**Background**
Contractors who treat small, steep or wet fields need an electric spraying drone, a multirotor with its own tank, that two people can carry to the field edge in a van. They refill it and change its battery many times a day. About 150 will be built a year, as a mid-priced working machine.

**Goals**
- Carry and spray 10 litres of water-based crop chemicals (10 kg), and empty the tank in 5 minutes or less.
- Hover with a full tank for 0.13 h (just under 8 minutes) on one battery, drawing no more than 3.5 kW.
- Stay airborne with a full tank after losing one rotor.
- Pack down for transport by hand, without tools. Propellers may be taken off first.
- Allow refilling and battery changes without tools.
- Show the pilot which way it faces.

**Constraints**
- Take-off mass: 30 kg at most.
- Size in flight: 2.2 m at most across the turning propellers.
- Size packed: 900 x 900 mm on the floor and 800 mm high at most.
- Battery: the contractors' existing twelve-cell packs, 44.4 V and 12 Ah, 82 x 210 x 80 mm, 2.9 kg, with two heavy leads and a balance lead. It must not be possible to connect a pack the wrong way round.
- Landing: a full-tank touchdown at 1 m/s on firm ground must leave the legs straight.
- Environment: spray mist, fertiliser, dust, rain and daily rinsing.
- Satellite positioning and a compass are required, and must not be disturbed by the aircraft's own currents.
- Worn or broken parts must be replaceable in a farm workshop.

## Design

## What 10 litres asks of the lift

The mass budget is 15.5 kg including 0.8 kg of transmitter, so 14.7 kg flies dry. My piece-by-piece estimate with metal plates and arms is higher, 17.0 kg. I size for that: 27 kg, or 265 N, at take-off.

| Case | Load |
|---|---|
| Full-tank hover, eight rotors | 265 / 8 = 33 N each |
| Full thrust | 65 N each, 520 N in all |
| Hardest climb, tank empty | 520 / (17 x 9.81) = 3.1 g |
| One skid dragging in grass | half the weight, 130 N |
| Landing at 1 m/s | ½ x 27 x 1² = 13.5 J |

## Eight rotors, because one may stop

When a rotor stops, the rest must still balance lift, tilt and twist. At the 2.2 m limit, with 22 mm between tips:

| Rotors | Largest propeller | Hover thrust each | After one loss |
|---|---|---|---|
| 4 | 898 mm | 66 N | cannot stay level |
| 6 | 719 mm | 44 N | four carry 66 N each |
| **8** | 593 mm | 33 N | seven share it, 47 N at most |

Four rotors have the most disc area but fail the requirement. Six would need much larger motors for the same reserve. I take eight, with bought 533 mm (21 inch) folding propellers on a motor circle of about 1,450 mm. The tips clear each other by about 20 mm.

## Folding eight arms into 900 mm

- **Sideways:** the pivots sit at 250 mm radius and the rotors 476 mm further out. Swung through 90 degrees, the motors still span about 1,140 mm.
- **Upwards:** the motors would close in the battery and, with the pivots 520 mm up, stand over 1 m high.
- **Downwards:** the arms hang round the tank like a closed umbrella. This wins.

Folding down ties arm length to deck height. With pivots 520 mm up and an 80 degree fold, the mounts hang 20 mm above the floor. The 593 mm propellers would need arms too long for that height.

Full thrust puts 65 x 0.476 = 31 N m on each fold. The arm's shoulders press on lands 20 to 30 mm above the pivot, so the lift never reaches the latch. At the lands' lower edge the force is at most 31 / 0.020 = 1.55 kN. The 5 mm pivot screw takes it in double shear at 39 MPa.

A sprung pin wedges on a 6 degree ledge and removes play. Two knobs pull it back by hand. Disc springs squeeze the fork with about 1.5 kN. At a friction coefficient of 0.2 and 5 mm radius, that brakes the arm with 2 x 1500 x 0.2 x 0.005 = 3 N m, so it sinks instead of dropping.

## Two decks instead of one

On a single 2 mm plate, 31 N m across a 60 mm lobe gives 31,000 / 40 = 775 MPa, far past yield. Two plates 48 mm apart carry it as a push and a pull of about 620 N, or some 6 MPa between the screw holes. The space between them houses the electronics.

The arm is a 28 x 1 mm tube. Its weakest section is at the root key-screw hole, 441 mm from the rotor, with about 60 MPa nominal and perhaps three times that at the hole's edge. Yield is 276 MPa. Fatigue at that hole, under the rotor's vibration, still has to be worked out. The key screws set each rotor upright and keep the mount on.

## Motors that drive the propeller directly

| Per rotor | Needed | Available |
|---|---|---|
| Hover torque | 0.85 N m at 4,100 rpm | 1.0 N m continuous |
| Peak torque | 1.7 N m at 5,800 rpm | 1.7 N m at 31 A |
| Voltage at peak | 5,800 / 170 = 34 V plus losses | 44.4 V nominal; the pack's sag at 248 A has to be measured |
| Axial bearing load | 65 N | two 6900 bearings, 0.25 x 1,270 = 318 N each |

No gearbox is needed. Thrust runs from the bell to the shaft's head, through the end washer and inner rings, and into a lip in the base. The thrust and torque figures are estimates until a test stand confirms them.

## Ten litres that enter and leave cleanly

The round tank hangs centrally under the frame, so the balance hardly changes as it empties. Its conical floor drains to a strainer. The filler stands behind the deck's rear edge. The vent hose crests at 544 mm, above the filler's rim at 505 mm.

The only cross rail is at the front, so the tank goes in from the rear. A 2.5 L/min diaphragm pump feeds two flat-fan tips about 1.2 m apart. They pass about 2.4 L/min at 3 bar.

## Pieces, materials and processes at 150 a year

This volume favours cut sheet, machined bar and inexpensive moulds.

| Pieces | Material | Process and what it asks |
|---|---|---|
| Decks, hatch | 6061-T6, 2 and 1.5 mm | laser, painted; flat shapes |
| Panels, trays | phenolic laminate | routed; reliefs at inside corners |
| Hinge blocks, sockets, motor mounts | 6061-T6 | milled, anodised; cutter-sized corners |
| Arm tubes | 6061-T6 | sawn, drilled in one jig |
| Motor bases, bells | 6061-T6 | turned; fits bored in one chucking |
| Motor shafts | 420 stainless | turned, hardened, ground |
| Rotor rings | S235 steel | turned; carry the magnetic flux |
| Legs, rails, skids | 6061-T6 tube | sawn; legs bent and rails notched, both welded; skids clamped |
| Tank | HDPE, 3 mm | rotational moulding; even wall |
| Hatch gasket | EPDM | cut from sheet |
| Gap strips | closed-cell EPDM foam, 48 mm | cut by water jet; straight sides |

Carbon plates and tubes would be lighter, but dearer. Propellers, stators, magnets, bearings, speed controllers, pump, nozzles and flight electronics are bought.

## Current, wires and water

Hover draws 3,500 / 44.4 = 79 A, and eight motors at peak draw 248 A. A 250 A slow fuse behind the plus socket protects the power board's supply, and each arm has its own 40 A fuse. The plus socket has a shrouded pin and the minus socket a sleeve, so neither accepts the other's plug.

Arm wires pass through rubber bushes in the hinge. They bow aside inside the frame, which gives the 35 mm that folding takes up. The delivery hoses run under two arms. The satellite and compass unit stands about 155 mm above the deck, away from the heavy leads.

## Building and repairing it

1. Weld the legs and clamp on the skids.
2. Build the latches into their hinge blocks, screw these and the power board to the lower deck, and clamp it to the legs.
3. Bring in the tank from the rear, then hang the pump.
4. Build each motor and arm on the bench and pin it in.
5. Fit the electronics, panels, gap strips, upper deck, hatch and battery.

The hatch opening reaches the arm plugs and the tank's eight screws. A speed controller comes out behind a two-screw lid.

## Check against the brief

| Target | Verdict |
|---|---|
| 10 litres | Met: 9.3 litres fill the tank to 473 mm and the last 0.7 to about 486 mm, below the filler's rim at 505 mm |
| Empty within 5 min | Met by the pump's and tips' ratings: 10 / 2.4 = 4.2 min |
| Hover at 3.5 kW | To be tested: shafts take 8 x 0.85 x 429 = 2.9 kW, leaving 17% for losses; the larger stators and thicker legs cut into that, as each added kilogram takes (28 / 27)^1.5 = 1.06 times the power |
| Hover 0.13 h | To be tested: uses 455 of 533 Wh |
| One rotor lost | Missed: 47 N of 65 N is within reach, but takes 0.85 x 47 / 33 = 1.2 N m, over the 1.0 continuous; the motors need a larger stator, rated well above 1.2 N m continuous, as that torque is an estimate and the new stators and legs add weight. Each 5 mm on the 15 mm stack gives a third more torque, but adds about 0.7 kg over eight motors, so its length has to be worked out together with the hover power |
| Packing by hand | Met: taking the propellers off needs a hex key, so they stay on, with their blades folded back along the arms. A 400 mm hook-and-loop strap holds each pair of blades to its arm, about 300 mm round, and comes off before flight. The propellers stand 18 mm above the motors, and 65 mm is left on each side |
| Refill, battery change without tools | Met: screw cap, straps and plugs |
| Facing visible | Red fittings on the two front arms and a lamp; range to be tested |
| 30 kg take-off | Not shown yet: 27 kg by estimate, but 5 mm more stack makes it 27.7 kg and thicker legs add to that; to be summed again once both are sized, then weighed |
| Carried by two people | About 17 / 2 = 8.5 kg each with the tank empty, before those additions; where they grip it has to be tried |
| 2.2 m in flight | Met: 1.98 m |
| 900 x 900 x 800 mm packed | Met: about 770 x 770 x 724 mm without propellers; with them on, at most 770 + 2 x 18 = 806 mm each way on the floor |
| Battery fit and polarity | Fit met: the tray is drawn for the 82 x 210 x 80 mm pack. Polarity open: each existing pack's leads need the matching plugs, which the buyer has yet to agree to |
| Landing at 1 m/s | Missed narrowly: 13.5 J against an estimated 13 J in legs and foam |
| Mist, fertiliser, dust, rain and rinsing | To be tested, above all on the open motors' bearings and painted steel rings |
| Compass undisturbed | To be tested |
| Workshop repair | Met for arms, motors, pump and skids, which unscrew; the welded legs change as one frame. Three electronics modules are glued to the lower deck, so changing them has to be tried |
| Mid price | Not costed; parts and labour at 150 a year have to be added up and set against the buyer's price |

The weak spots stay open. The legs have no landing reserve and may bend at 1 m/s. Their tube needs a thicker wall, sized for a clear reserve over 13.5 J and proved in full-tank drops, at some cost in weight. To size it, I still have to work out how the rear hoop shares the blow with the front one, which the cross rail stiffens, and how far the welds soften the tube. The motors have no torque beyond full thrust until they get the larger stators. Metal plates and arms help put the estimate 2.3 kg over the mass budget, so weight must come off or the budget be raised. The panels end 4 to 13 mm short of the hinge blocks, which would let mist in to the power board, flight controller and plugs. Sixteen foam-rubber strips, glued to the sides of the hinge blocks, close these gaps. The panels' drain notches stay open, so the power board also needs a conformal coat, with its contacts masked, which isn't in the model yet. How warm the space gets has to be tested.

The model that follows still has the smaller stators and the thinner leg tube. It can't be released before both are settled.

design.py (build123d, millimetres) builds the pieces and their assembly, and ends with product, the parts list, where each made piece names the folder of its shop programs. Its other words: bodies: what moves as one, the first standing still; joins: how the copies of a body hold; joints: a tree, each at 0 in the pose drawn; stops: copies that meet at the end of a range; springs: their two ends; cables: drawn only; order: each copy with the way it comes from, and how far; show: about six seconds of the product at work; beside: lies by the product; carries: the load of its use; yearly: how many are made in a year; spec: the ratings, loads, sizes and flows of such a product; drives: what moves each axis; tools: tool points with their payload; balances: it walks, flies, swims or balances. Part 1 of 3:

FILE: design.py
"""Crop-spraying octocopter, 10 litres: eight direct-drive rotors on arms that fold down, as delivered, with the propellers off."""
from math import acos, atan2, cos, degrees, hypot, radians, sin, sqrt, tan

from build123d import *


# ---------------------------------------------------------------- threads
PITCH = {3: 0.5, 4: 0.7, 5: 0.8}
CLEAR = {3: 3.4, 4: 4.5, 5: 5.5}
TAP_DEPTH, CORE_EXTRA = 7.5, 1.5  # blind M3 holes
LEAD_IN = 0.5
SINK_D = 6.72  # head of an ISO 10642 M3

# ---------------------------------------------------------------- frame
PLATE, HATCH_T = 2, 1.5
SHEET = 2
BRACKET = 3
BELLY_Z, GAP = 505, 48
FLOOR_Z = BELLY_Z + PLATE
ROOF_Z = FLOOR_Z + GAP
DECK_Z = ROOF_Z + PLATE
ARM_ANGLES = [247.5 + 45 * k for k in range(8)]  # from the front left, anticlockwise
RED_ARMS, SPRAY_ARMS = 2, (4, 7)
BAY_ANGLES = [45 * k for k in range(8)]
FRONT = 270
EDGE_R, SIDE_EDGE_R, EDGE_HALF = 218, 196, 51
LOBE_R, LOBE_HALF, PLATE_CORNER = 234, 30, 4
PANEL_INSET, PANEL_W = 6, 110
TAB_W, TAB_AT, SLOT_W, SLOT_L = 14, 28, 2.4, 16
NOTCH_W, NOTCH_H = 8, 6  # drain and cable way
STRIP_LAP = 6  # of the gap strips on the panels' inner faces
LAMP_D = 8
OUTER_POST_R, INNER_POST_R, POST_D = 172, 105, 6
TIE_HOLE_R, TIE_HOLE_ANGLE, TIE_HOLE_D = 127, 16, 3
HATCH_D, OPENING_D = 224, 192
GASKET_D, GASKET_T, GASKET_SQUEEZE = HATCH_D - 2, 1, 0.2
HATCH_Z = DECK_Z + GASKET_T - GASKET_SQUEEZE
EAR_ANGLES, EAR_R, EAR_W, SMA_HOLE = (225, 315), 232, 20, 6.5
GROMMET_HOLE = 8
PUMP_GROMMET, MAST_GROMMET = (-150, -30), (24, -190)

# ---------------------------------------------------------------- fold hinge, measured from its pivot
PIVOT_R, PIVOT_Z, PIVOT_D = 250, FLOOR_Z + 13, 5
DIHEDRAL, FOLD = 2, 80  # folded, the mounts hang 20 above the floor, and those at the sides 15 from the skids
BLOCK_W, FORK_W, FORK_CORNER = 36, 22, 6.5
FLARE_X, FLARE, PIVOT_LEAD_IN = 6.5, 30, 0.3  # lead-ins of the fork and the pivot's bores
BLOCK_BACK, FORK_BACK = -58, -50
BLOCK_LOW, BLOCK_TOP = FLOOR_Z - PIVOT_Z, ROOF_Z - PIVOT_Z
SHOULDER_X, NOSE_R, BROW = 8, 9, 5
NOSE_RELIEF, SPREAD_LAND, FOLDED_LAND = 0.5, 20, 7  # the nose runs clear of the socket's shoulders, which bear only on a land at each stop
BLOCK_SCREWS = [(x, y) for x in (-52, -25) for y in (-14.5, 14.5)]
WINDOW_AT, WINDOW = (-27.5, 8), (31, 20, 5)
BLOCK_WAY_Z, WAY_D = 11, 13  # the cable way through block, socket and mount
SLACK_R, SLACK_BOW = 130, 48  # the arm's wires bow aside in the frame and so pay out 35 or more for the fold
BUSH_WALL, BUSH_GRIP, BUSH_FLANGE, BUSH_L, LONG_BUSH_L = 0.8, 0.15, (16, 1.2), 12, 31  # the long bush stands proud of the tongue's edge, over which the wires bend as the arm folds
LATCH_X, LATCH_Z, LATCH_TRAVEL, LATCH_SLOT = -20, 25, 7, 6
WEDGE, TAKE_UP = 6, 2  # the pin locks itself on the tail's slope, and its slot leaves it room to follow wear
LATCH_D, LATCH_L, LATCH_STUD, LATCH_FLAT, LATCH_FLAT_W = 5.9, 37, 7, 2, 8
KNOB_D, KNOB_L, KNOB_THREAD, KNOB_WAIST, KNOB_GROOVE = 9, 12, 8, (4, 7), 0.7
SPRING_D, SPRING_WIRE, SPRING_FREE, SPRING_COILS = 6, 0.7, 37, 16
SPRING_L = LATCH_X - LATCH_FLAT - FORK_BACK
GUIDE_D, GUIDE_L, GUIDE_THREAD = 4, 40, 4
WASHER_D, WASHER_BORE, WASHER_T, WASHER_SEAT, WASHER_PLAY = 15, 5.3, 1.2, 0.4, 0.1
DISC_D, DISC_BORE, DISC_T, DISC_FREE, DISC_FITTED, SHIM_T = 15, 5.2, 0.7, 1.25, 0.8, 1  # two nested pairs squeeze the fork with 1.5 kN, which brakes the arm with 3 N m
DISC_PACK = 2 * (DISC_T + DISC_FITTED)
PIVOT_L, PIVOT_THREAD = BLOCK_W + SHIM_T + DISC_PACK, 8

# ---------------------------------------------------------------- arm
TUBE_D, TUBE_WALL, TUBE_Z = 28, 1, 13
TUBE_BORE = TUBE_D + 0.1
COLLAR_D, LUG_W, LUG_DROP, LUG_BLEND, SLIT_W, PINCH_DROP = 33, 14, 26, 5, 3, 21.5
TONGUE_W, TONGUE_R, TAIL_X, TAIL_R = FORK_W - 2 * (WASHER_T - WASHER_SEAT), 9, -25, 1.5
FLANGE_W, FLANGE_TOP, FLANGE_CORNER = 35, 30.5, 7
TUBE_X, SOCKET_END, SOCKET_PINCH_X, KEY_X = 14, 54, 42, 35
KEY_TOP, KEY_RIB, KEY_HOLE, MOUNT_KEY_X = 17.5, 7, 3.1, -47.5  # a key screw at each end of the tube sets the rotor upright and keeps the mount on
MOTOR_X = 476
CUP_D, CUP_LOW, CUP_TOP, CUP_DECK = 68, -17, 12, 3
NECK_X, NECK_HALF, MOUTH_X, MOUNT_PINCH_X, SEAT_X, RIDGE_X, RIDGE_BLEND = -52, 17.5, -85, -73, -42, -37, 6.5
ROOM_D, LID_D, LID_T, LID_PLAY, LID_SCREW_Y, BOSS_D, BOSS_BLEND = 62, 65, 1.5, 0.4, 28.5, 7, 5.5
DRAIN_X, DRAIN_D = 28, 3
TUBE_END_PLAY = 0.5  # the tube seats in the socket and ends short of the mount's seat, so the mount's key screw finds its hole
TUBE_L = MOTOR_X + SEAT_X - TUBE_X - TUBE_END_PLAY
ESC, PAD_T, ESC_POST_X, ESC_POST_Z = (50, 28), 1, -16, 9

# ---------------------------------------------------------------- motor, 6215 outrunner, measured from the top of its mount
MOTOR_D, MOTOR_H = 69, 28
BASE_D, BASE_T, HUB_D, STACK_Z = 64, 3, 42, 6.5
PILOT_D, PILOT_H, PILOT_PLAY, PILOT_DEPTH = 25, 2, 0.06, 2.1
MOTOR_PCD = 35  # four M4
LEAD_R, LEAD_HOLE, PHASE_D, PHASE_R, LEAD_FLANGE = 25.5, 8, 2.4, 1.8, (8.8, 0.8)  # the phase leads pass base and mount in one rubber seal
BEARING_ID, BEARING_OD, BEARING_W, LIP_D = 10, 22, 6, 19  # 6900
JOURNAL_D, BEARING_SEAT = BEARING_ID + 0.005, BEARING_OD - 0.015  # k5 and N7
SPACER_L, INNER_SPACER_D, SPACER_PLAY = 10, 13, 0.1
BEARING_TOP = -PILOT_H + 2 * BEARING_W + SPACER_L
STEM_D, STEM_TOP = 27, 21
STATOR_D, STACK, YOKE_D, TEETH, TOOTH_W, SHOE_T = 62, 15, 40, 24, 2.6, 1.5
COIL_R, COIL_W, COIL_OVER = (21.5, 28.8), 5.2, 2
AIR_GAP, POLES, BOND = 0.4, 28, 0.02
RING_BORE, RING_Z = 65.8, (5.5, 23.5)
RIM_TOP, CROWN_D, CEILING_Z, BELL_HUB_D = 26.5, 58, 25, 30
HUB_GAP = 1  # running clearance between the bell's hub and the stator
SLOT_R, SLOT_SPAN, SLOT_WIDE = 29.5, 20, 3
PROP_PCD, PROP_PILOT_D, PROP_PILOT_H = 20, 12, 2.5  # propeller seat: four M3 on 20, 12 pilot
SHAFT_PRESS, SHAFT_SHORT, END_THREAD = 0.03, 0.3, 9
PROP_D, BLADE_PIVOT, PROP_H, BLADE_SPLAY = 533, 22, 15, 3
BLADE_ROWS = [(0, 15, 5, 0), (22, 18, 5, 8), (55, 38, 4.5, 20), (95, 48, 4, 14), (155, 42, 3, 9), (215, 28, 2, 7), (PROP_D / 2 - BLADE_PIVOT, 12, 1.2, 6)]  # distance from the blade's pivot, chord, thickness, pitch angle

# ---------------------------------------------------------------- landing gear
LEG_D, RAIL_D, SKID_D = 18, 16, 20
HOOP_WALL, GEAR_WALL = 2, 1.5
HOOP_Y, HOOP_Z, HOOP_BEND, SPLAY = 145, 490, 60, 12
SKID_X, SKID_L = 287, 624
SLEEVE_D, SLEEVE_BORE, SLEEVE_L = 35, 19, 124
SKID_Z = SLEEVE_D / 2
PLUG_GRIP = 0.2
CROSS_Z, SIDE_Z = 317, 180
WELD_VENT, VENT_FROM_END = 3, 25
SADDLE_D, SADDLE_GAP, SADDLE_RIM, SADDLE_NECK, SADDLE_TOP = 32, 0.3, 11.5, 20, 22
SPIGOT_L, SPIGOT_D, SADDLE_BORE = 18, LEG_D - 2 * HOOP_WALL - 0.2, 8
SKID_CAP_L, SKID_CAP_H, SKID_CAP_BACK, SKID_SCREW_X, SKID_SEAT, SKID_SEAT_W = 20, 12.5, 14, 13, 6, 6
CLAMP_X, CLAMP_W, CLAMP_HALF, CLAMP_SCREW_Y, CLAMP_GAP = 114, 14, 19, 14, 0.2
CLAMP_H = BELLY_Z - HOOP_Z

# ---------------------------------------------------------------- spray system
TANK_R, TANK_WALL, TANK_LOW, SUMP_R, CONE_ANGLE = 168, 3, 321, 55, 36
TANK_SHOULDER, DOME_R, INSERT_FLANGE, DISH_R, DISH = 476, 128, 2.5, 60, 5
TANK_TOP = BELLY_Z - INSERT_FLANGE
SPOUT_Y, SPOUT_R, SPOUT_Z, SPOUT_BLEND = 250, 38, (424, 459), 4  # filler at the rear
NECK_D, NECK_HOLE, NECK_H, NECK_THREAD, NECK_PITCH = 45, 42, 46, 16, 4
TANK_SCREW_R = 86  # inside the hatch's opening
INSERT_D, OUTLET_HOLE, OUTLET_Y = 9, 18, 8
BREATHER_AT, BREATHER_D, BREATHER_H, BREATHER_GRIP, BREATHER_WAY = (102, -18), 12, 18, 10, 18  # upright on top of the dome
VENT_BORE, VENT_BEND, VENT_REACH, VENT_END_Z, VENT_GROMMET_HOLE = 6, 24, 76, 455, 11  # its hose crests above the filler's rim and ends beside the tank
VENT_GROMMET = (BREATHER_AT[0] + VENT_REACH, BREATHER_AT[1])
PUMP_X, PUMP_Y, PUMP_Z = -22, -112, CROSS_Z - 39
PUMP_FEET = [(x, y) for x in (-35, 35) for y in (-35, 30)]  # from the cross rail
PUMP_PLATE_Z, PUMP_RUBBER, PUMP_FOOT_T = CROSS_Z - RAIL_D / 2 - BRACKET, 3, 3
PUMP_CAN_D, PUMP_CAN_L, PUMP_HEAD, PORT_Y, PORT_X = 42, 46, (56, 53, 46), 44, 44
PUMP_BOLTS, PUMP_FLANGE, SWITCH_FLANGE = [(x, z) for x in (-20, 20) for z in (-15, 15)], 4, 3
SWITCH, SWITCH_LEAD_Y = (44, 22), PUMP_HEAD[1] + 22
HANGER_X, HANGER_W, HANGER_HALF, HANGER_TOP, HANGER_SCREW_Y, HANGER_GAP = 20, 8, 16, 11, 12, 0.4
NOZZLE_X, BAND_D, BAND_W, BAND_LUG, BAND_BLEND = 377, 35, 14, 12, 4
BAND_TOP, BAND_PINCH_Z, BAND_LOW, BAND_SCREWS = 27, 22.5, -39, (-25, -34)
NOZZLE_AT, NOZZLE_TOE, NOZZLE_SCREWS, NOZZLE_INLET_Z, VALVE_Z, CAP_Z = (11, -41), 10, (-6, -18), -31, -54, -70
HOSE_D, SUCTION_D, HOSE_DROP, HOSE_CLIPS = 8, 12, 19.5, (95, 270)
OUTLET_STEM, SEAL_SQUEEZE = 13, 0.4
OUTLET_DROP, OUTLET_X, PUSH_IN, SUCTION_BORE, SUCTION_BEND_X = 20, 24, 14, 8, 27

# ---------------------------------------------------------------- electrics
BATTERY = (82, 210, 80)
BATTERY_PAD, BATTERY_TRAY_T, BATTERY_LIFT = (70, 176, 2), 2.5, 2  # the straps pass under a tray, so the hatch has no slots
BATTERY_SCREWS = [(x, y) for x in (-20, 20) for y in (-78, 78)]
BATTERY_TRAY_Z = HATCH_Z + HATCH_T + BATTERY_LIFT
BATTERY_PAD_Z = BATTERY_TRAY_Z + BATTERY_TRAY_T
BATTERY_Z = BATTERY_PAD_Z + BATTERY_PAD[2]
STRAP_Y, STRAP_W, STRAP_T = 48, 16, 1.5
BLADE_STRAP_L = 400  # an arm and its folded blades measure about 300 round
SOCKET_AT, SOCKET_H, PLUG_H, POWER_D, POWER_LEAD = (30, 160), 15, 30, 16, 7.5
SOCKET_THREAD, SOCKET_HOLE, SOCKET_DROP, SOCKET_FLANGE, SOCKET_NUT = 14, 14.2, 10, 19, (17, 4)
CONTACT_D, MATE, PIN_RECESS, PLUS_NOSE, MINUS_NOSE = 8, 13, 3, 13, 12  # the noses differ, so the pack's two plugs don't fit each other
MAST_Y, MAST_D, MAST_TOP, MAST_IN, MAST_HOLE = -192, 6, 709, 18, 6.1
FOOT_D, FOOT_T, FOOT_NECK, FOOT_H, FOOT_SCREW_X, FOOT_TAPER = 28, 7, 13, 32, 10, 3
PUCK_D, PUCK_H, SEAT_D, SEAT_H, SEAT_NECK, SEAT_T = 55, 12, 24, 14, 10, 3
BOARD_D, BOARD_T, BOARD_LIFT, BOARD_POST, TRAY_LIFT, TRAY_W = 140, 2, 6, 30, 18, 74
BOARD_Z = FLOOR_Z + BOARD_LIFT
BOARD_TOP = BOARD_Z + BOARD_T
TRAY_Z = BOARD_TOP + TRAY_LIFT
BOARD_POSTS = [(x, y) for x in (-BOARD_POST, BOARD_POST) for y in (-BOARD_POST, BOARD_POST)]
PLUG_R, XT60_PITCH, XT60_PIN, XT60_H, XT30_PITCH, XT30_PIN, XT30_H = 59, 7.2, 4.5, 22, 5, 2.7, 14
AUX_ANGLES, TERMINAL_AT, TERMINAL_PIN = (0, 180), (7, 14), 5
FUSE, FUSE_Y, FUSE_SCREW_Y, FUSE_THREAD = (20, 50, 20), 103, 15, 8
CONTROLLER, CONTROLLER_PAD = (40, 58, 14), 2
CONTROLLER_Z = TRAY_Z + SHEET + CONTROLLER_PAD
MODULE_X, MODULE, RECEIVER_Y, RECEIVER = 138, (30, 42, 12), -130, (56, 34, 14)
ANTENNA_L, ANTENNA_LEAN = 140, 14
RADIO_AT, RADIO_YAW, RADIO_TILT, RADIO_LIFT = (-149, -34), -4, 9, 16
RADIO_ROWS = [(0, 140, 140, 35), (8, 166, 166, 44), (22, 182, 180, 50), (36, 180, 178, 50), (45, 170, 168, 46), (48, 156, 154, 42)]  # height, width, depth, corner
GIMBAL_AT, GIMBAL_D, BUTTON_AT, BUTTON_D, RECESS = (43, 40), 52, (23, -10), 19, 1.5
SEAM, EYE_Y, EYE_D, SOUNDER_Y, SOUNDER_D = 0.8, 18, 11, 68, 4

LOW = (Align.CENTER, Align.CENTER, Align.MIN)
HIGH = (Align.CENTER, Align.CENTER, Align.MAX)
CUT = Mode.SUBTRACT


def polar(r, angle):
    return r * cos(radians(angle)), r * sin(radians(angle))


def turned_by(point, angle):
    return polar(hypot(*point), degrees(atan2(point[1], point[0])) + angle)


def edge_r(bay):
    return SIDE_EDGE_R if bay % 180 == 0 else EDGE_R


def leg_x(z):
    """How far out the middle of a leg stands at this height."""
    return SKID_X - (z - SKID_Z) * tan(radians(SPLAY))


def near(shapes, *points):
    return [min(shapes, key=lambda s: (s.center() - Vector(p)).length) for p in points]


def half_section(points):
    """The (radius, z) outline of a round piece, to be revolved about Z."""
    with BuildSketch(Plane.XZ) as outline:
        with BuildLine():
            Polyline(*points, close=True)
        make_face()
    return outline.sketch


def thread_hole(d, depth):
    """A blind tapped hole and its core drilling, from z = 0 down."""
    core = (d - PITCH[d]) / 2
    with BuildPart() as hole:
        revolve(half_section([(0, 0), (d / 2, 0), (d / 2, -depth), (core, -depth), (core, -depth - CORE_EXTRA), (0, -depth - CORE_EXTRA)]), Axis.Z)
    return hole.part


# ================================================================ frame
HINGE_HOLES = [turned_by((PIVOT_R + x, y), a) for a in ARM_ANGLES for x, y in BLOCK_SCREWS]
OUTER_POSTS = [polar(OUTER_POST_R, a) for a in BAY_ANGLES]
INNER_POSTS = [polar(INNER_POST_R, a) for a in ARM_ANGLES]
TIE_HOLES = [polar(TIE_HOLE_R, a + side * TIE_HOLE_ANGLE) for a in BAY_ANGLES for side in (-1, 1)]
TAB_SLOTS = [(turned_by((edge_r(a) - PANEL_INSET, s), a), a + 90) for a in BAY_ANGLES for s in (-TAB_AT, TAB_AT)]
TANK_SCREWS = [polar(TANK_SCREW_R, a) for a in ARM_ANGLES]
LEG_CLAMPS = [(x, y) for x in (-CLAMP_X, CLAMP_X) for y in (-HOOP_Y, HOOP_Y)]
CLAMP_HOLES = [(x, y + s) for x, y in LEG_CLAMPS for s in (-CLAMP_SCREW_Y, CLAMP_SCREW_Y)]
FOOT_HOLES = [(x, MAST_Y) for x in (-FOOT_SCREW_X, FOOT_SCREW_X)]
FUSE_X = -TERMINAL_AT[0]
FUSE_HOLES = [(FUSE_X, FUSE_Y + s) for s in (-FUSE_SCREW_Y, FUSE_SCREW_Y)]
POWER_SOCKETS = [(side * SOCKET_AT[0], SOCKET_AT[1]) for side in (-1, 1)]


def plate_outline(ears=()):
    """Eight straight bays with a lobe at each hinge, the slots for the panels' tabs, and the holes that both plates share."""
    corners = []
    for a in BAY_ANGLES:
        edge = [(edge_r(a), -EDGE_HALF), (edge_r(a), EDGE_HALF)]
        if a in ears:
            tip, half = EAR_R + EAR_W / 2, EAR_W / 2
            edge[1:1] = [(EDGE_R, -half), (tip, -half), (tip, half), (EDGE_R, half)]
        corners += [turned_by(p, a) for p in edge] + [turned_by((LOBE_R, s), a + 22.5) for s in (-LOBE_HALF, LOBE_HALF)]
    with BuildSketch() as outline:
        Polygon(*corners, align=None)
        fillet(outline.vertices(), PLATE_CORNER)
        with Locations(*[Location(p, a) for p, a in TAB_SLOTS]):
            SlotOverall(SLOT_L, SLOT_W, mode=CUT)
        with Locations(*HINGE_HOLES, *OUTER_POSTS, *INNER_POSTS):
            Circle(CLEAR[3] / 2, mode=CUT)
    return outline.sketch


def make_top_plate():
    with BuildPart() as plate:
        extrude(plate_outline(), PLATE)
        Hole(OPENING_D / 2)
        for d, places in ((TIE_HOLE_D, TIE_HOLES), (CLEAR[3], FOOT_HOLES), (SOCKET_HOLE, POWER_SOCKETS), (GROMMET_HOLE, [MAST_GROMMET])):
            with Locations(*places):
                Hole(d / 2)
    return plate.part


def make_bottom_plate():
    with BuildPart() as plate:
        extrude(plate_outline(EAR_ANGLES), PLATE)
        for d, places in ((CLEAR[3], BOARD_POSTS + FUSE_HOLES), (CLEAR[4], CLAMP_HOLES), (CLEAR[5], TANK_SCREWS), (SMA_HOLE, [polar(EAR_R, a) for a in EAR_ANGLES]), (GROMMET_HOLE, [PUMP_GROMMET]),
                          (BREATHER_WAY, [BREATHER_AT]), (VENT_GROMMET_HOLE, [VENT_GROMMET])):
            with Locations(*places):
                Hole(d / 2)
    return plate.part


def make_hatch():
    with BuildPart() as hatch:
        Cylinder(HATCH_D / 2, HATCH_T, align=LOW)
        with Locations(*INNER_POSTS, *BATTERY_SCREWS):
            Hole(CLEAR[3] / 2)
    return hatch.part


def make_hatch_gasket():
    with BuildPart() as gasket:
        Cylinder(GASKET_D / 2, GASKET_T, align=LOW)
        Hole(OPENING_D / 2)
        with Locations(*INNER_POSTS):
            Hole(CLEAR[3] / 2)
    return gasket.part


def panel_outline():
    """A panel between two hinges; its four tabs are trapped in the plates."""
    with BuildSketch() as outline:
        Rectangle(PANEL_W, GAP - 0.2)
        with GridLocations(2 * TAB_AT, 0, 2, 1):
            Rectangle(TAB_W, GAP + 2 * PLATE - 0.2)
        with GridLocations(2 * TAB_AT, GAP - 0.2, 2, 2):
            with GridLocations(TAB_W + 3, 0, 2, 1):
                Circle(1.5, mode=CUT)  # cutter reliefs at the tabs' roots
    return outline.sketch


def make_side_panel():
    with BuildPart() as panel:
        extrude(panel_outline(), SHEET)
        with BuildSketch():
            with Locations((0, -GAP / 2)):
                RectangleRounded(NOTCH_W, 2 * NOTCH_H, 2)
        extrude(amount=SHEET, mode=CUT)
    return panel.part


def make_lamp_panel():
    with BuildPart() as panel:
        extrude(panel_outline(), SHEET)
        Hole(LAMP_D / 2)
    return panel.part


def gap_strip(bay):
    """Foam from the back of a hinge block's side to the panel in this bay, seen along the arm; it keeps clear of the latch knob."""
    face = edge_r(bay) - PANEL_INSET - SHEET / 2
    with BuildPart() as strip:
        with BuildSketch():
            Polygon(*[(PIVOT_R + x, BLOCK_W / 2) for x in (BLOCK_BACK, FORK_BACK)], *[turned_by((face, s - PANEL_W / 2), 22.5) for s in (0, STRIP_LAP)], align=None)
        extrude(amount=GAP / 2, both=True)
    return strip.part


def make_wide_gap_strip():
    return gap_strip(FRONT)


def make_narrow_gap_strip():
    return gap_strip(0)


def make_standoff():
    with BuildPart() as post:
        Cylinder(POST_D / 2, GAP, align=LOW)
        chamfer(post.edges().filter_by(GeomType.CIRCLE), 0.3)
        with Locations(Pos(0, 0, GAP), Rot(180, 0, 0)):
            add(thread_hole(3, TAP_DEPTH), mode=CUT)
    return post.part


def make_controller_tray():
    with BuildPart() as tray:
        with BuildSketch():
            RectangleRounded(TRAY_W, TRAY_W, 7)
        extrude(amount=SHEET)
        with Locations(*BOARD_POSTS):
            Hole(CLEAR[3] / 2)
    return tray.part


# ================================================================ fold hinge
def fork_flare():
    """The corners, from above, of the lead-in at the fork's mouth."""
    half, (out, aside) = FORK_W / 2, polar(FORK_W, FLARE)
    return [(FLARE_X, -half), (FLARE_X + out, -half - aside), (FLARE_X + out, half + aside), (FLARE_X, half)]


def make_hinge_block():
    """A clevis. Lift presses the socket against its front; the folded socket rests on its sloping underside."""
    def face_x(normal, z):
        return (SHOULDER_X - z * sin(radians(normal))) / cos(radians(normal)), z

    nose = polar((SHOULDER_X - NOSE_RELIEF) / cos(radians(FOLD / 2)), DIHEDRAL - FOLD / 2)
    folded_land, spread_land = turned_by((SHOULDER_X, -FOLDED_LAND), DIHEDRAL - FOLD), turned_by((SHOULDER_X, SPREAD_LAND), DIHEDRAL)
    brow = face_x(DIHEDRAL, BLOCK_TOP)
    with BuildPart() as block:
        with BuildSketch(Plane.XZ) as side:
            Polygon((BLOCK_BACK, BLOCK_LOW), face_x(DIHEDRAL - FOLD, BLOCK_LOW), folded_land, nose, spread_land, brow, (BLOCK_BACK, BLOCK_TOP), align=None)
            fillet(near(side.vertices(), nose), NOSE_R)
            fillet(near(side.vertices(), brow), BROW)
            Circle(PIVOT_D / 2, mode=CUT)
            with Locations(WINDOW_AT):
                RectangleRounded(*WINDOW, mode=CUT)
            with Locations((LATCH_X + (TAKE_UP - LATCH_TRAVEL) / 2, LATCH_Z)):
                SlotCenterToCenter(LATCH_TRAVEL + TAKE_UP, LATCH_SLOT, mode=CUT)
        extrude(amount=BLOCK_W / 2, both=True)
        chamfer([e for e in block.edges().filter_by(GeomType.CIRCLE) if abs(e.radius - PIVOT_D / 2) < 0.01], PIVOT_LEAD_IN)
        with BuildSketch():
            RectangleRounded(-2 * FORK_BACK, FORK_W, FORK_CORNER)
            Polygon(*fork_flare(), align=None)
        extrude(amount=GAP, both=True, mode=CUT)
        with BuildSketch(Plane.YZ.offset(BLOCK_BACK)):
            with Locations((0, BLOCK_WAY_Z)):
                Circle(WAY_D / 2)
            with Locations((0, LATCH_Z)):
                Circle(CLEAR[GUIDE_D] / 2)
        extrude(amount=FORK_BACK - BLOCK_BACK + FORK_CORNER, mode=CUT)
        with Locations(*[Pos(x, y, BLOCK_TOP) for x, y in BLOCK_SCREWS], *[Pos(x, y, BLOCK_LOW) * Rot(180, 0, 0) for x, y in BLOCK_SCREWS]):
            add(thread_hole(3, TAP_DEPTH), mode=CUT)
    return block.part


def collar_section(x, z, rib=False):
    """The outside of a tube clamp, across the arm at x: a ring with a lug below, and on top a rib for the key screw's thread."""
    root = -sqrt((COLLAR_D / 2) ** 2 - (LUG_W / 2) ** 2)
    with BuildSketch(Plane.YZ.shift_origin((0, 0, z)).offset(x)) as section:
        Circle(COLLAR_D / 2)
        Rectangle(LUG_W, LUG_DROP, align=(Align.CENTER, Align.MAX))
        fillet(near(section.vertices(), (-LUG_W / 2, root), (LUG_W / 2, root)), LUG_BLEND)
        if rib:
            edge = KEY_RIB / 2
            foot = polar(COLLAR_D / 2, degrees(atan2(KEY_TOP, edge) - acos(COLLAR_D / 2 / hypot(edge, KEY_TOP))))
            Polygon(foot, (edge, KEY_TOP), (-edge, KEY_TOP), (-foot[0], foot[1]), align=None)
    return section.sketch


def clamp_cuts(mouth, seat, slit_end, pinch):
    """What a tube clamp loses, about the tube's axis: bore with lead-in, slit, and the holes of its M4 pinch screw."""
    r, inward = TUBE_BORE / 2, 1 if seat > mouth else -1
    with BuildPart() as cuts:
        with BuildSketch():
            with BuildLine():
                Polyline((mouth, 0), (mouth, r + LEAD_IN), (mouth + inward * LEAD_IN, r), (seat, r), (seat, 0), close=True)
            make_face()
        revolve(axis=Axis.X)
        with BuildSketch(Plane.XY.offset(1 - r)):
            with Locations((mouth, 0)):
                SlotOverall(2 * abs(slit_end - mouth), SLIT_W)
        extrude(amount=-LUG_DROP)
        with BuildSketch(Plane.XZ):
            with Locations((pinch, -PINCH_DROP)):
                Circle(4 / 2)
        extrude(amount=LUG_W / 2)
        with BuildSketch(Plane.XZ):
            with Locations((pinch, -PINCH_DROP)):
                Circle(CLEAR[4] / 2)
        extrude(amount=-LUG_W / 2)
    return cuts.part


def under_pin(x, depth):
    """The point at x of the socket that lies this deep under the ledge on which the latch pin wedges."""
    (pin_x, pin_z), rise = turned_by((LATCH_X, LATCH_Z), -DIHEDRAL), radians(WEDGE - DIHEDRAL)
    return x, pin_z + (x - pin_x) * tan(rise) - (LATCH_D / 2 + depth) / cos(rise)


def make_arm_socket():
    """Tongue, shoulder flange and tube clamp. The latch pin wedges on the tail's ledge and holds the shoulders tight on the block; the slope under the tail pushes it aside as the arm is raised."""
    tail, ledge = under_pin(TAIL_X + TAIL_R, TAIL_R), under_pin(0, 0)
    slope = degrees(atan2(tail[1], tail[0]) + acos((TONGUE_R - TAIL_R) / hypot(*tail)))
    over_tail, under_tail = (Vector(tail) + Vector(polar(TAIL_R, a)) for a in (90 + WEDGE - DIHEDRAL, slope))
    flange_low = TUBE_Z - LUG_DROP
    with BuildPart() as socket:
        with BuildSketch(Plane.XZ):
            with BuildLine():
                Polyline((0, -TONGUE_R), (SHOULDER_X, -TONGUE_R), (SHOULDER_X, ledge[1]), ledge, over_tail)
                RadiusArc(over_tail, under_tail, -TAIL_R)
                Line(under_tail, polar(TONGUE_R, slope))
                RadiusArc(polar(TONGUE_R, slope), (0, -TONGUE_R), -TONGUE_R)
            make_face()
            Circle(PIVOT_D / 2, mode=CUT)
        extrude(amount=TONGUE_W / 2, both=True)
        with Locations(*[Pos(0, side * TONGUE_W / 2, 0) * Rot(-side * 90, 0, 0) for side in (-1, 1)]):
            Hole((WASHER_D + WASHER_PLAY) / 2, WASHER_SEAT)
        chamfer([e for e in socket.edges().filter_by(GeomType.CIRCLE) if abs(e.radius - PIVOT_D / 2) < 0.01], PIVOT_LEAD_IN)
        with BuildSketch(Plane.YZ.offset(SHOULDER_X)):
            with Locations((0, (FLANGE_TOP + flange_low) / 2)):
                RectangleRounded(FLANGE_W, FLANGE_TOP - flange_low, FLANGE_CORNER)
        extrude(amount=TUBE_X - SHOULDER_X)
        extrude(collar_section(TUBE_X, TUBE_Z, rib=True), SOCKET_END - TUBE_X, dir=(1, 0, 0))
        with Locations((0, 0, TUBE_Z)):
            add(clamp_cuts(SOCKET_END, TUBE_X, TUBE_X + 2, SOCKET_PINCH_X), mode=CUT)
            Cylinder(WAY_D / 2, 2 * SOCKET_END, rotation=(0, 90, 0), mode=CUT)
        with Locations((KEY_X, 0, TUBE_Z + KEY_TOP)):
            Hole(3 / 2, 5)
    return socket.part


def make_latch_pin():
    r, end, tip = LATCH_D / 2, LATCH_L / 2, LATCH_L / 2 + LATCH_STUD
    upper = [(r, end), (1.5, end), (1.5, end + 1.5), (2, end + 1.5), (2, tip - LEAD_IN), (2 - LEAD_IN, tip), (0, tip)]  # M4 stud with its relief
    with BuildPart() as pin:
        revolve(half_section([(x, -z) for x, z in reversed(upper)] + upper), Axis.Z)
        with Locations((-LATCH_FLAT, 0, 0)):
            Box(2, LATCH_D, LATCH_FLAT_W, align=(Align.MAX, Align.CENTER, Align.CENTER), mode=CUT)  # seat of the spring and of the guide screw's shoulder
        Cylinder(3 / 2, 2 * LATCH_D, rotation=(0, 90, 0), mode=CUT)
    return pin.part


def make_latch_knob():
    r, (a, b) = KNOB_D / 2, KNOB_WAIST
    with BuildPart() as knob:
        revolve(half_section([(0, 0), (r, 0), (r, a), (r - KNOB_GROOVE, a), (r - KNOB_GROOVE, b), (r, b), (r, KNOB_L - 1), (r - 1, KNOB_L), (0, KNOB_L)]), Axis.Z)
        with Locations(Rot(180, 0, 0)):
            add(thread_hole(4, KNOB_THREAD), mode=CUT)
    return knob.part


def make_sleeve(outside, bore, length):
    with BuildPart() as sleeve:
        with BuildSketch():
            Circle(outside / 2)
            Circle(bore / 2, mode=CUT)
        extrude(amount=length)
    return sleeve.part


def make_cable_bush(length):
    """Its flange stands on z = 0, and its sleeve lines the hole below."""
    r, bore, (flange, t) = WAY_D / 2 + BUSH_GRIP, WAY_D / 2 - BUSH_WALL, BUSH_FLANGE
    return make_turned([(bore, -length), (r - 0.3, -length), (r, 1 - length), (r, 0), (flange / 2, 0), (flange / 2, t), (bore + 0.8, t), (bore, t - 0.8)])


def make_latch_spring():
    return make_sleeve(SPRING_D, SPRING_D - 2 * SPRING_WIRE, SPRING_L)


def make_disc_spring():
    """As fitted, pressed nearly flat."""
    inside, outside = DISC_BORE / 2, DISC_D / 2
    return make_turned([(inside, 0), (outside, DISC_FITTED - DISC_T), (outside, DISC_FITTED), (inside, DISC_T)])


# ================================================================ arm
def make_arm_tube():
    with BuildPart() as tube:
        with BuildSketch(Plane.YZ):
            Circle(TUBE_D / 2)
            Circle(TUBE_D / 2 - TUBE_WALL, mode=CUT)
        extrude(amount=TUBE_L)
        with Locations((KEY_X - TUBE_X, 0, TUBE_D / 2), (MOTOR_X + MOUNT_KEY_X - TUBE_X, 0, -TUBE_D / 2)):
            Hole(KEY_HOLE / 2, 3)
    return tube.part


def make_motor_mount():
    """A teardrop cup on a tube clamp; the speed controller lies in the cup, behind a lid."""
    r = CUP_D / 2
    flank = polar(r, degrees(atan2(NECK_HALF, NECK_X) - acos(r / hypot(NECK_X, NECK_HALF))))
    foot = sqrt((COLLAR_D / 2) ** 2 - CUP_TOP ** 2)
    with BuildPart() as mount:
        with BuildSketch(Plane.XY.offset(CUP_LOW)):
            with BuildLine():
                Polyline(flank, (NECK_X, NECK_HALF), (NECK_X, -NECK_HALF), (flank[0], -flank[1]))
                ThreePointArc((flank[0], -flank[1]), (r, 0), flank)
            make_face()
        extrude(amount=CUP_TOP - CUP_LOW)
        with BuildSketch(Plane.YZ.offset(NECK_X)) as ridge:
            Circle(COLLAR_D / 2)
            Rectangle(2 * NECK_HALF, CUP_TOP, align=(Align.CENTER, Align.MIN))
            fillet(near(ridge.vertices(), (-foot, CUP_TOP), (foot, CUP_TOP)), RIDGE_BLEND)
        extrude(amount=RIDGE_X - NECK_X)
        extrude(collar_section(MOUTH_X, 0), NECK_X - MOUTH_X, dir=(1, 0, 0))
        add(clamp_cuts(MOUTH_X, SEAT_X, NECK_X - 2, MOUNT_PINCH_X), mode=CUT)
        with BuildSketch(Plane.XY.offset(CUP_LOW)) as room:
            Circle(ROOM_D / 2)
            with GridLocations(0, 2 * LID_SCREW_Y, 1, 2):
                Circle(BOSS_D / 2, mode=CUT)
            fillet([v for v in room.vertices() if abs(v.Y) > LID_SCREW_Y and abs(v.X) < BOSS_D], BOSS_BLEND)
        extrude(amount=CUP_TOP - CUP_DECK - CUP_LOW, mode=CUT)
        with Locations((0, 0, CUP_LOW)):
            Hole(LID_D / 2, LID_T)
        with Locations(*[Pos(0, y, CUP_LOW + LID_T) * Rot(180, 0, 0) for y in (-LID_SCREW_Y, LID_SCREW_Y)]):
            add(thread_hole(3, TAP_DEPTH), mode=CUT)
        with Locations((0, 0, CUP_TOP)):
            Hole(PILOT_D / 2, PILOT_DEPTH)
            Hole(LIP_D / 2, CUP_DECK)
            with PolarLocations(MOTOR_PCD / 2, 4, 45):
                Hole(CLEAR[4] / 2, CUP_DECK)
            with Locations((LEAD_R, 0)):
                Hole(LEAD_HOLE / 2, CUP_DECK)
        with Locations((MOUNT_KEY_X, 0, CUP_LOW)):
            Hole(3 / 2, 5)
        with BuildSketch(Plane.YZ.offset(SEAT_X)):
            Circle(WAY_D / 2)
        extrude(amount=-SEAT_X / 2, mode=CUT)
    return mount.part


def make_mount_lid():
    with BuildPart() as lid:
        Cylinder((LID_D - LID_PLAY) / 2, LID_T, align=LOW)
        with GridLocations(0, 2 * LID_SCREW_Y, 1, 2):
            Hole(CLEAR[3] / 2)
        with GridLocations(2 * DRAIN_X, 0, 2, 1):
            Hole(DRAIN_D / 2)
    return lid.part


def make_lead_seal():
    """Its flange stands on the motor's base; it grips the three phase leads and clocks the motor on its mount."""
    r, length, (flange, t) = LEAD_HOLE / 2 + BUSH_GRIP, BASE_T + CUP_DECK, LEAD_FLANGE
    with BuildPart() as seal:
        revolve(half_section([(0, -length), (r - 0.4, -length), (r, 1 - length), (r, 0), (flange / 2, 0), (flange / 2, t), (0, t)]), Axis.Z)
        with PolarLocations(PHASE_R, 3):
            Hole(PHASE_D / 2)
    return seal.part


def make_speed_controller():
    """Heat plate, six transistors, board, two capacitors, and the posts of the supply and phase leads."""
    with BuildPart() as esc:
        Box(*ESC, 1.5, align=LOW)
        with Locations((0, 0, 1.5)):
            with GridLocations(14, 12, 3, 2):
                Box(10, 8, 1.5, align=LOW)
        with Locations((0, 0, 3)):
            Box(*ESC, 1.6, align=LOW)
        with Locations((2, 0, 8.4)):
            with GridLocations(0, 18, 1, 2):
                Cylinder(4, 20, rotation=(0, 90, 0))
        with Locations((3, 0, 4.6)):
            Box(7, 7, 1.2, align=LOW)
        with Locations((ESC_POST_X + 2, 0, 4.6)):
            Box(4, 12, ESC_POST_Z - 2, align=LOW)
        with Locations((ESC[0] / 2 - 2, 0, 4.6)):
            Box(4, 12, 2, align=LOW)
    return esc.part


def make_pad(x, y, t):
    with BuildPart() as pad:
        with BuildSketch():
            RectangleRounded(x, y, 3)
        extrude(amount=t)
    return pad.part


# ================================================================ motor
def make_motor_base():
    """Flange, pilot and bearing tube. Both bearings go in from below, and thrust bears on the lip at the top."""
    pilot, seat = (PILOT_D - PILOT_PLAY) / 2, BEARING_SEAT / 2
    with BuildPart() as base:
        revolve(half_section([(seat + LEAD_IN, -PILOT_H), (pilot - 0.3, -PILOT_H), (pilot, 0.3 - PILOT_H), (pilot, 0), (BASE_D / 2, 0), (BASE_D / 2, BASE_T), (HUB_D / 2, BASE_T), (HUB_D / 2, STACK_Z), (STEM_D / 2, STACK_Z),
                              (STEM_D / 2, STEM_TOP - LEAD_IN), (STEM_D / 2 - LEAD_IN, STEM_TOP), (LIP_D / 2, STEM_TOP), (LIP_D / 2, BEARING_TOP), (seat, BEARING_TOP), (seat, LEAD_IN - PILOT_H)]), Axis.Z)
        with Locations((LEAD_R, 0)):
            Hole(LEAD_HOLE / 2)
        with PolarLocations(MOTOR_PCD / 2, 4, 45):
            Hole(4 / 2)
    return base.part


def make_motor_bell():
    """Only its nose touches anything below: the upper bearing's inner ring. Air comes in under the rotor ring and is flung out of the slots."""
    spigot_z, spigot = STACK_Z + STACK, RING_BORE / 2 - BOND
    step = MOTOR_H - RIM_TOP
    with BuildPart() as bell:
        revolve(half_section([(BEARING_ID / 2, BEARING_TOP), (INNER_SPACER_D / 2, BEARING_TOP), (INNER_SPACER_D / 2, spigot_z), (spigot - 0.3, spigot_z), (spigot, spigot_z + 0.3), (spigot, RING_Z[1]), (MOTOR_D / 2, RING_Z[1]),
                              (MOTOR_D / 2, RIM_TOP - 1), (MOTOR_D / 2 - 1, RIM_TOP), (CROWN_D / 2 + step, RIM_TOP), (CROWN_D / 2, MOTOR_H), (BEARING_ID / 2, MOTOR_H)]), Axis.Z)
        for inner, depth in ((INNER_SPACER_D, HUB_GAP), (BELL_HUB_D, CEILING_Z - spigot_z)):
            with BuildSketch(Plane.XY.offset(spigot_z)):
                Circle(STATOR_D / 2 + AIR_GAP)
                Circle(inner / 2, mode=CUT)
            extrude(amount=depth, mode=CUT)
        with BuildSketch(Plane.XY.offset(CEILING_Z)):
            for k in range(8):
                with BuildLine(mode=Mode.PRIVATE) as middle:
                    CenterArc((0, 0), SLOT_R, 45 * k - SLOT_SPAN / 2, SLOT_SPAN)
                SlotArc(middle.wire(), SLOT_WIDE)
        extrude(amount=MOTOR_H - CEILING_Z, dir=(0, 0, 1), mode=CUT)
        with PolarLocations(PROP_PCD / 2, 4, 45):
            Hole(3 / 2)
    return bell.part


def make_rotor_ring():
    return make_sleeve(MOTOR_D, RING_BORE, RING_Z[1] - RING_Z[0])


def make_motor_shaft():
    """Pressed through the bell; its head centres the propeller and carries the thrust."""
    r, fit, low, top = JOURNAL_D / 2, (BEARING_ID + SHAFT_PRESS) / 2, SHAFT_SHORT - PILOT_H, MOTOR_H + PROP_PILOT_H
    with BuildPart() as shaft:
        revolve(half_section([(0, low), (r - LEAD_IN, low), (r, low + LEAD_IN), (r, BEARING_TOP + 1), (fit, BEARING_TOP + 1), (fit, MOTOR_H), (PROP_PILOT_D / 2, MOTOR_H), (PROP_PILOT_D / 2, top - LEAD_IN), (PROP_PILOT_D / 2 - LEAD_IN, top), (0, top)]), Axis.Z)
        with Locations(Pos(0, 0, low) * Rot(180, 0, 0)):
            add(thread_hole(4, END_THREAD), mode=CUT)
    return shaft.part


def make_inner_spacer():
    return make_sleeve(INNER_SPACER_D, BEARING_ID + SPACER_PLAY, SPACER_L)


def make_outer_spacer():
    return make_sleeve(BEARING_OD - SPACER_PLAY, LIP_D, SPACER_L)


def make_stator_core():
    r = STATOR_D / 2
    with BuildPart() as core:
        with BuildSketch():
            Circle(r)
            Circle(r - SHOE_T, mode=CUT)
            with PolarLocations(r, TEETH, 180 / TEETH):
                Rectangle(3 * SHOE_T, 1.6, mode=CUT)
            Circle(YOKE_D / 2)
            with PolarLocations(YOKE_D / 2 - 1, TEETH):
                Rectangle(r - YOKE_D / 2, TOOTH_W, align=(Align.MIN, Align.CENTER))
            Circle(STEM_D / 2 + BOND, mode=CUT)
        extrude(amount=STACK)
    return core.part


def make_stator_winding():
    with BuildPart() as coil:
        with BuildSketch(Plane.YZ.offset(COIL_R[0])):
            with Locations((0, STACK / 2)):
                RectangleRounded(COIL_W, STACK + 2 * COIL_OVER, 2)
                Rectangle(TOOTH_W, STACK, mode=CUT)
        extrude(amount=COIL_R[1] - COIL_R[0])
    with BuildPart() as winding:
        with PolarLocations(0, TEETH):
            add(coil.part)
        with BuildSketch(Plane.XY.offset(-COIL_OVER - 0.5)):
            Circle(COIL_R[0] + 2)
            Circle(COIL_R[0] + 0.5, mode=CUT)
        extrude(amount=1.2)
    return winding.part


def make_magnet_set():
    """Twenty-eight arc magnets of alternating pole on their bond line."""
    r = RING_BORE / 2 - BOND
    with BuildPart() as magnets:
        with BuildSketch():
            Circle(r)
            Circle(STATOR_D / 2 + AIR_GAP, mode=CUT)
            with PolarLocations(r - 0.3, POLES):
                Rectangle(3, 1.2, align=(Align.MAX, Align.CENTER), mode=CUT)
        extrude(amount=STACK)
    return magnets.part


def make_propeller(hand):
    """A folding propeller with its blades laid together. The hub fits the bell: four M3 on 20, 12 pilot."""
    with BuildPart() as propeller:
        with BuildSketch():
            SlotCenterToCenter(2 * BLADE_PIVOT, 24, rotation=90)
        extrude(amount=PROP_H)
        for side in (-1, 1):
            for x, chord, thick, pitch in BLADE_ROWS:
                with BuildSketch(Plane((x, side * (BLADE_PIVOT + x * tan(radians(BLADE_SPLAY))), PROP_H / 2), (0, 1, 0), (1, 0, 0))):
                    nose, back, tail = (turned_by(p, hand * pitch) for p in ((-chord / 2, 0), (0, thick), (chord / 2, 0)))
                    with BuildLine():
                        ThreePointArc(nose, back, tail)
                        Line(tail, nose)
                    make_face()
            loft()
        with Locations((0, 0, PROP_H)):
            with GridLocations(0, 2 * BLADE_PIVOT, 1, 2):
                Cylinder(3.5, 3, align=LOW)
        Hole(PROP_PILOT_D / 2 + 0.05)
        with PolarLocations(PROP_PCD / 2, 4, 45):
            Hole(CLEAR[3] / 2)
    return propeller.part


# ================================================================ landing gear
LEG_FOOT = (SKID_X - SADDLE_TOP * sin(radians(SPLAY)), SKID_Z + SADDLE_TOP * cos(radians(SPLAY)))


def make_leg_hoop():
    x, z = LEG_FOOT
    with BuildPart() as hoop:
        with BuildLine(Plane.XZ) as path:
            FilletPolyline((-x, z), (-leg_x(HOOP_Z), HOOP_Z), (leg_x(HOOP_Z), HOOP_Z), (x, z), radius=HOOP_BEND)
        with BuildSketch(Plane((-x, 0, z), z_dir=(sin(radians(SPLAY)), 0, cos(radians(SPLAY))))):
            Circle(LEG_D / 2)
            Circle(LEG_D / 2 - HOOP_WALL, mode=CUT)
        sweep(path=path.wire())
    return hoop.part


def coped_rail(half, lean):
    """A tube along X whose ends are notched to lie against two legs, with a vent for welding."""
    with BuildPart() as rail:
        with BuildSketch(Plane.YZ):
            Circle(RAIL_D / 2)
            Circle(RAIL_D / 2 - GEAR_WALL, mode=CUT)
        extrude(amount=half, both=True)
        with Locations(*[Pos(side * half, 0, 0) * Rot(0, -side * lean, 0) for side in (-1, 1)]):
            Cylinder(LEG_D / 2, 3 * RAIL_D, mode=CUT)
        with Locations((half - VENT_FROM_END, 0, -RAIL_D / 2)):
            Hole(WELD_VENT / 2, 3)
    return rail.part


def make_cross_rail():
    return coped_rail(leg_x(CROSS_Z), SPLAY)


def make_side_rail():
    return coped_rail(HOOP_Y, 0)


def make_skid():
    with BuildPart() as skid:
        with BuildSketch(Plane.XZ):
            Circle(SKID_D / 2)
            Circle(SKID_D / 2 - GEAR_WALL, mode=CUT)
        extrude(amount=SKID_L / 2, both=True)
    return skid.part


def make_skid_saddle():
    """Welded into the foot of a leg; a cap clamps the undrilled skid into its notch, and its bore vents the hoop."""
    r, plug, top, bore = SADDLE_D / 2, SPIGOT_D / 2, SADDLE_TOP + SPIGOT_L, SADDLE_BORE / 2
    with BuildPart() as saddle:
        revolve(half_section([(bore, SADDLE_GAP), (r, SADDLE_GAP), (r, SADDLE_RIM), (SADDLE_NECK / 2, SADDLE_TOP), (plug, SADDLE_TOP), (plug, top - 1), (plug - 1, top), (bore, top)]), Axis.Z)
        Cylinder(SKID_D / 2, 2 * SADDLE_D, rotation=(90, 0, 0), mode=CUT)
        with Locations(*[Pos(x, 0, SADDLE_GAP) * Rot(180, 0, 0) for x in (-SKID_SCREW_X, SKID_SCREW_X)]):
            add(thread_hole(3, TAP_DEPTH), mode=CUT)
    return saddle.part


def make_skid_cap():
    """About the skid's axis, along X, with its back up."""
    half = [(SADDLE_D / 2, SADDLE_GAP), (SADDLE_D / 2, SKID_SEAT), (SKID_CAP_BACK / 2, SKID_CAP_H)]
    with BuildPart() as cap:
        with BuildSketch(Plane.YZ) as side:
            Polygon(*half, *[(-y, z) for y, z in reversed(half)], align=None)
            fillet(side.vertices().group_by(Axis.Y)[-1], 6)
            Circle(SKID_D / 2, mode=CUT)
        extrude(amount=SKID_CAP_L / 2, both=True)
        with BuildSketch(Plane.XY.offset(SKID_SEAT)):
            for s in (-1, 1):
                SlotCenterPoint((0, s * SADDLE_D / 2), (0, s * SKID_SCREW_X), SKID_SEAT_W)
        extrude(amount=SKID_CAP_H, mode=CUT)
        with GridLocations(0, 2 * SKID_SCREW_X, 1, 2):
            Hole(CLEAR[3] / 2)
    return cap.part


def make_skid_sleeve():
    return make_sleeve(SLEEVE_D, SLEEVE_BORE, SLEEVE_L)


def make_skid_plug():
    r = SKID_D / 2 - GEAR_WALL + PLUG_GRIP
    with BuildPart() as plug:
        revolve(half_section([(0, 5), (6, 4.5), (SKID_D / 2, 2.5), (SKID_D / 2, 0), (r, 0), (r, -11), (r - 1, -12), (r - 2, -12), (r - 2, 0), (0, 0)]), Axis.Z)
    return plug.part


def leg_clamp_half(hole, corner):
    with BuildPart() as half:
        with BuildSketch(Plane.YZ) as side:
            with Locations((0, CLAMP_GAP)):
                Rectangle(2 * CLAMP_HALF, CLAMP_H - CLAMP_GAP, align=(Align.CENTER, Align.MIN))
            fillet(side.vertices().group_by(Axis.Y)[-1], corner)
            Circle(LEG_D / 2, mode=CUT)
        extrude(amount=CLAMP_W / 2, both=True)
        with GridLocations(0, 2 * CLAMP_SCREW_Y, 1, 2):
            Hole(hole / 2)
    return half.part


def make_leg_clamp():
    return leg_clamp_half(4, 1)


def make_leg_clamp_cap():
    return leg_clamp_half(CLEAR[4], 2)


# ================================================================ spray system
def tank_body(inset=0):
    """The closed shape that the mould gives; with an inset the room in it, and with a negative one the mould's outside."""
    knee = TANK_LOW + (TANK_R - SUMP_R) * tan(radians(CONE_ANGLE))
    corners = [(SUMP_R, TANK_LOW, 20), (TANK_R, knee, 30), (TANK_R, TANK_SHOULDER, 12), (DOME_R, TANK_SHOULDER, 6), (DOME_R, TANK_TOP, 8), (DISH_R + 2 * DISH, TANK_TOP, 10), (DISH_R, TANK_TOP - DISH, 10)]
    with BuildPart() as body:
        with BuildSketch(Plane.XZ) as section:
            Polygon(*[(x, z) for x, z, _ in corners], *[(-x, z) for x, z, _ in reversed(corners)], align=None)
            for x, z, r in corners:
                fillet(near(section.vertices(), (x, z), (-x, z)), r)
            if inset:
                offset(amount=-inset)
            split(bisect_by=Plane.YZ)
        revolve(axis=Axis.Z)
        with BuildPart() as spout:
            with BuildSketch(Plane.XY.offset(SPOUT_Z[0] + inset)):
                SlotCenterPoint((0, SPOUT_Y - 75), (0, SPOUT_Y), 2 * (SPOUT_R - inset))
            extrude(amount=SPOUT_Z[1] - SPOUT_Z[0] - 2 * inset)
            fillet(spout.edges().filter_by(Axis.Z, reverse=True), 8 - inset)
        if SPOUT_BLEND + inset > 0:
            fillet([e for e in body.edges() if 0 < e.center().Y < TANK_R and SPOUT_Z[0] - 1 < e.center().Z < SPOUT_Z[1] + 1], SPOUT_BLEND + inset)
    return body.part

def make_tank():
    with BuildPart() as tank:
        add(tank_body())
        add(tank_body(TANK_WALL), mode=CUT)
        with Locations((0, SPOUT_Y, SPOUT_Z[1])):
            Hole(NECK_HOLE / 2, 2 * TANK_WALL)
        with Locations(*[(x, y, TANK_TOP) for x, y in TANK_SCREWS]):
            Hole(INSERT_D / 2, 2 * TANK_WALL)
        with Locations((0, OUTLET_Y, TANK_LOW)):
            Hole(OUTLET_HOLE / 2, 2 * TANK_WALL)
        with Locations((*BREATHER_AT, TANK_TOP)):
            Hole(BREATHER_D / 2, 2 * TANK_WALL)
    return tank.part


def make_turned(points):
    with BuildPart() as part:
        revolve(half_section(points), Axis.Z)
    return part.part


def make_filler_neck():
    r, bore = NECK_D / 2, NECK_HOLE / 2 - 2.5
    return make_turned([(bore, -TANK_WALL), (NECK_HOLE / 2, -TANK_WALL), (NECK_HOLE / 2, 0), (r + 6, 0), (r + 6, 3), (r, 5), (r, NECK_H), (bore, NECK_H)])


def make_tank_cap():
    with BuildPart() as cap:
        revolve(half_section([(0, 0), (NECK_D / 2, 0), (NECK_D / 2, -NECK_THREAD), (26, -NECK_THREAD), (26, 1.5), (24.5, 3), (0, 3)]), Axis.Z)
        with Locations((0, 0, 1)):
            with PolarLocations(26, 12):
                Cylinder(1.2, NECK_THREAD - 1, align=HIGH)
    return cap.part


def make_tank_insert():
    """A closed rivet nut as set: the tank's wall lies between its sealing head and its bulge."""
    r, head, under = INSERT_D / 2, 7, -TANK_WALL - 0.1
    return make_turned([(2.5, INSERT_FLANGE), (head, INSERT_FLANGE), (head, 0), (r, 0), (r, under), (head, under), (head, under - 1.5), (r, under - 2), (r, -14), (0, -14), (0, -12), (2.5, -12)])


def make_breather():
    """A float valve that shuts when liquid reaches it, with a barb behind the tank's wall and a push-in socket for the vent hose."""
    r, barb, bore, seat = BREATHER_D / 2 + SEAL_SQUEEZE, -TANK_WALL - 0.3, VENT_BORE / 2, BREATHER_H - BREATHER_GRIP
    return make_turned([(bore, -7), (r - 0.7, -7), (r + 0.5, barb), (r, barb), (r, 0), (8, 0), (8, 2), (7, 2), (7, BREATHER_H), (HOSE_D / 2, BREATHER_H), (HOSE_D / 2, seat), (bore, seat)])


def make_vent_hose():
    """A gooseneck from the breather's socket, over the power module and down through the belly."""
    start, crest = TANK_TOP + BREATHER_H - BREATHER_GRIP, TANK_TOP + BREATHER_H + VENT_BEND
    with BuildPart() as hose:
        with BuildLine(Plane.XZ) as path:
            FilletPolyline((0, start), (0, crest), (VENT_REACH, crest), (VENT_REACH, VENT_END_Z), radius=VENT_BEND)
        with BuildSketch(Plane.XY.offset(start)):
            Circle(HOSE_D / 2)
            Circle(VENT_BORE / 2, mode=CUT)
        sweep(path=path.wire())
    return hose.part


def make_grommet(hole, bore, wall):
    r = hole / 2
    return make_turned([(bore / 2, -1.5), (r + 1.5, -1.5), (r + 1.5, 0), (r, 0), (r, wall), (r + 0.7, wall), (r, wall + 1.5), (bore / 2, wall + 1.5)])


def make_tank_outlet():
    """A push-in elbow for 12 mm hose, with a barb behind the grommet and a finger strainer that stands in the sump."""
    r, barb = OUTLET_STEM / 2, TANK_WALL + 1.5
    with BuildPart() as outlet:
        revolve(half_section([(0, -30), (9, -30), (9, -1.5), (r, -1.5), (r, barb), (r + 0.6, barb), (r, barb + 1.8), (r, 30), (0, 30)]), Axis.Z)
        for d, length, mode in ((17, OUTLET_X, Mode.ADD), (SUCTION_BORE, OUTLET_X, CUT), (SUCTION_D, PUSH_IN, CUT)):
            with BuildSketch(Plane.YZ.offset(OUTLET_X)):
                with Locations((0, -OUTLET_DROP)):
                    Circle(d / 2)
            extrude(amount=-length, mode=mode)
        with Locations((0, 0, -25)):
            Cylinder(5, 53, align=LOW, mode=CUT)
        with Locations(*[(0, 0, z) for z in (7, 12, 17, 22)]):
            Box(14, 5, 1, mode=CUT)
    return outlet.part


SUCTION_FROM = Vector(0, OUTLET_Y, TANK_LOW - OUTLET_DROP)
SUCTION_SPAN = Vector(0, PUMP_Y + PORT_Y, PUMP_Z) - SUCTION_FROM


def make_suction_hose():
    """A U from the tank's elbow to the pump's inlet."""
    span, start = SUCTION_SPAN.length, OUTLET_X - PUSH_IN
    with BuildPart() as hose:
        with BuildLine() as path:
            Line((start, 0), (SUCTION_BEND_X, 0))
            ThreePointArc((SUCTION_BEND_X, 0), (SUCTION_BEND_X + span / 2, span / 2), (SUCTION_BEND_X, span))
            Line((SUCTION_BEND_X, span), (PUMP_X + PORT_X - PUSH_IN, span))
        with BuildSketch(Plane.YZ.offset(start)):
            Circle(SUCTION_D / 2)
            Circle(SUCTION_BORE / 2, mode=CUT)
        sweep(path=path.wire())
    return hose.part


def pump_foot_outline(middle_lobe):
    """A plate with a lobe at each of the pump's four feet, about the cross rail."""
    (x0, y0), (x1, y1) = min(PUMP_FEET), max(PUMP_FEET)
    with BuildSketch() as outline:
        with Locations((0, (y0 + y1) / 2)):
            RectangleRounded(x1 - x0 + 16, y1 - y0 + 18, 7)
        with Locations((0, y1 + 9)):
            RectangleRounded(PUMP_HEAD[0] - 2, 28, 5, mode=CUT)
        with Locations(*[(x, y0 - 9) for x in ((-17, 17) if middle_lobe else (0,))]):
            RectangleRounded(18 if middle_lobe else 52, 30, 8, mode=CUT)
    return outline.sketch


def make_pump_plate():
    with BuildPart() as plate:
        extrude(pump_foot_outline(True), BRACKET)
        with Locations(*PUMP_FEET):
            Hole(CLEAR[4] / 2)
        with GridLocations(2 * HANGER_X, 2 * HANGER_SCREW_Y, 2, 2):
            Hole(CLEAR[3] / 2)
    return plate.part
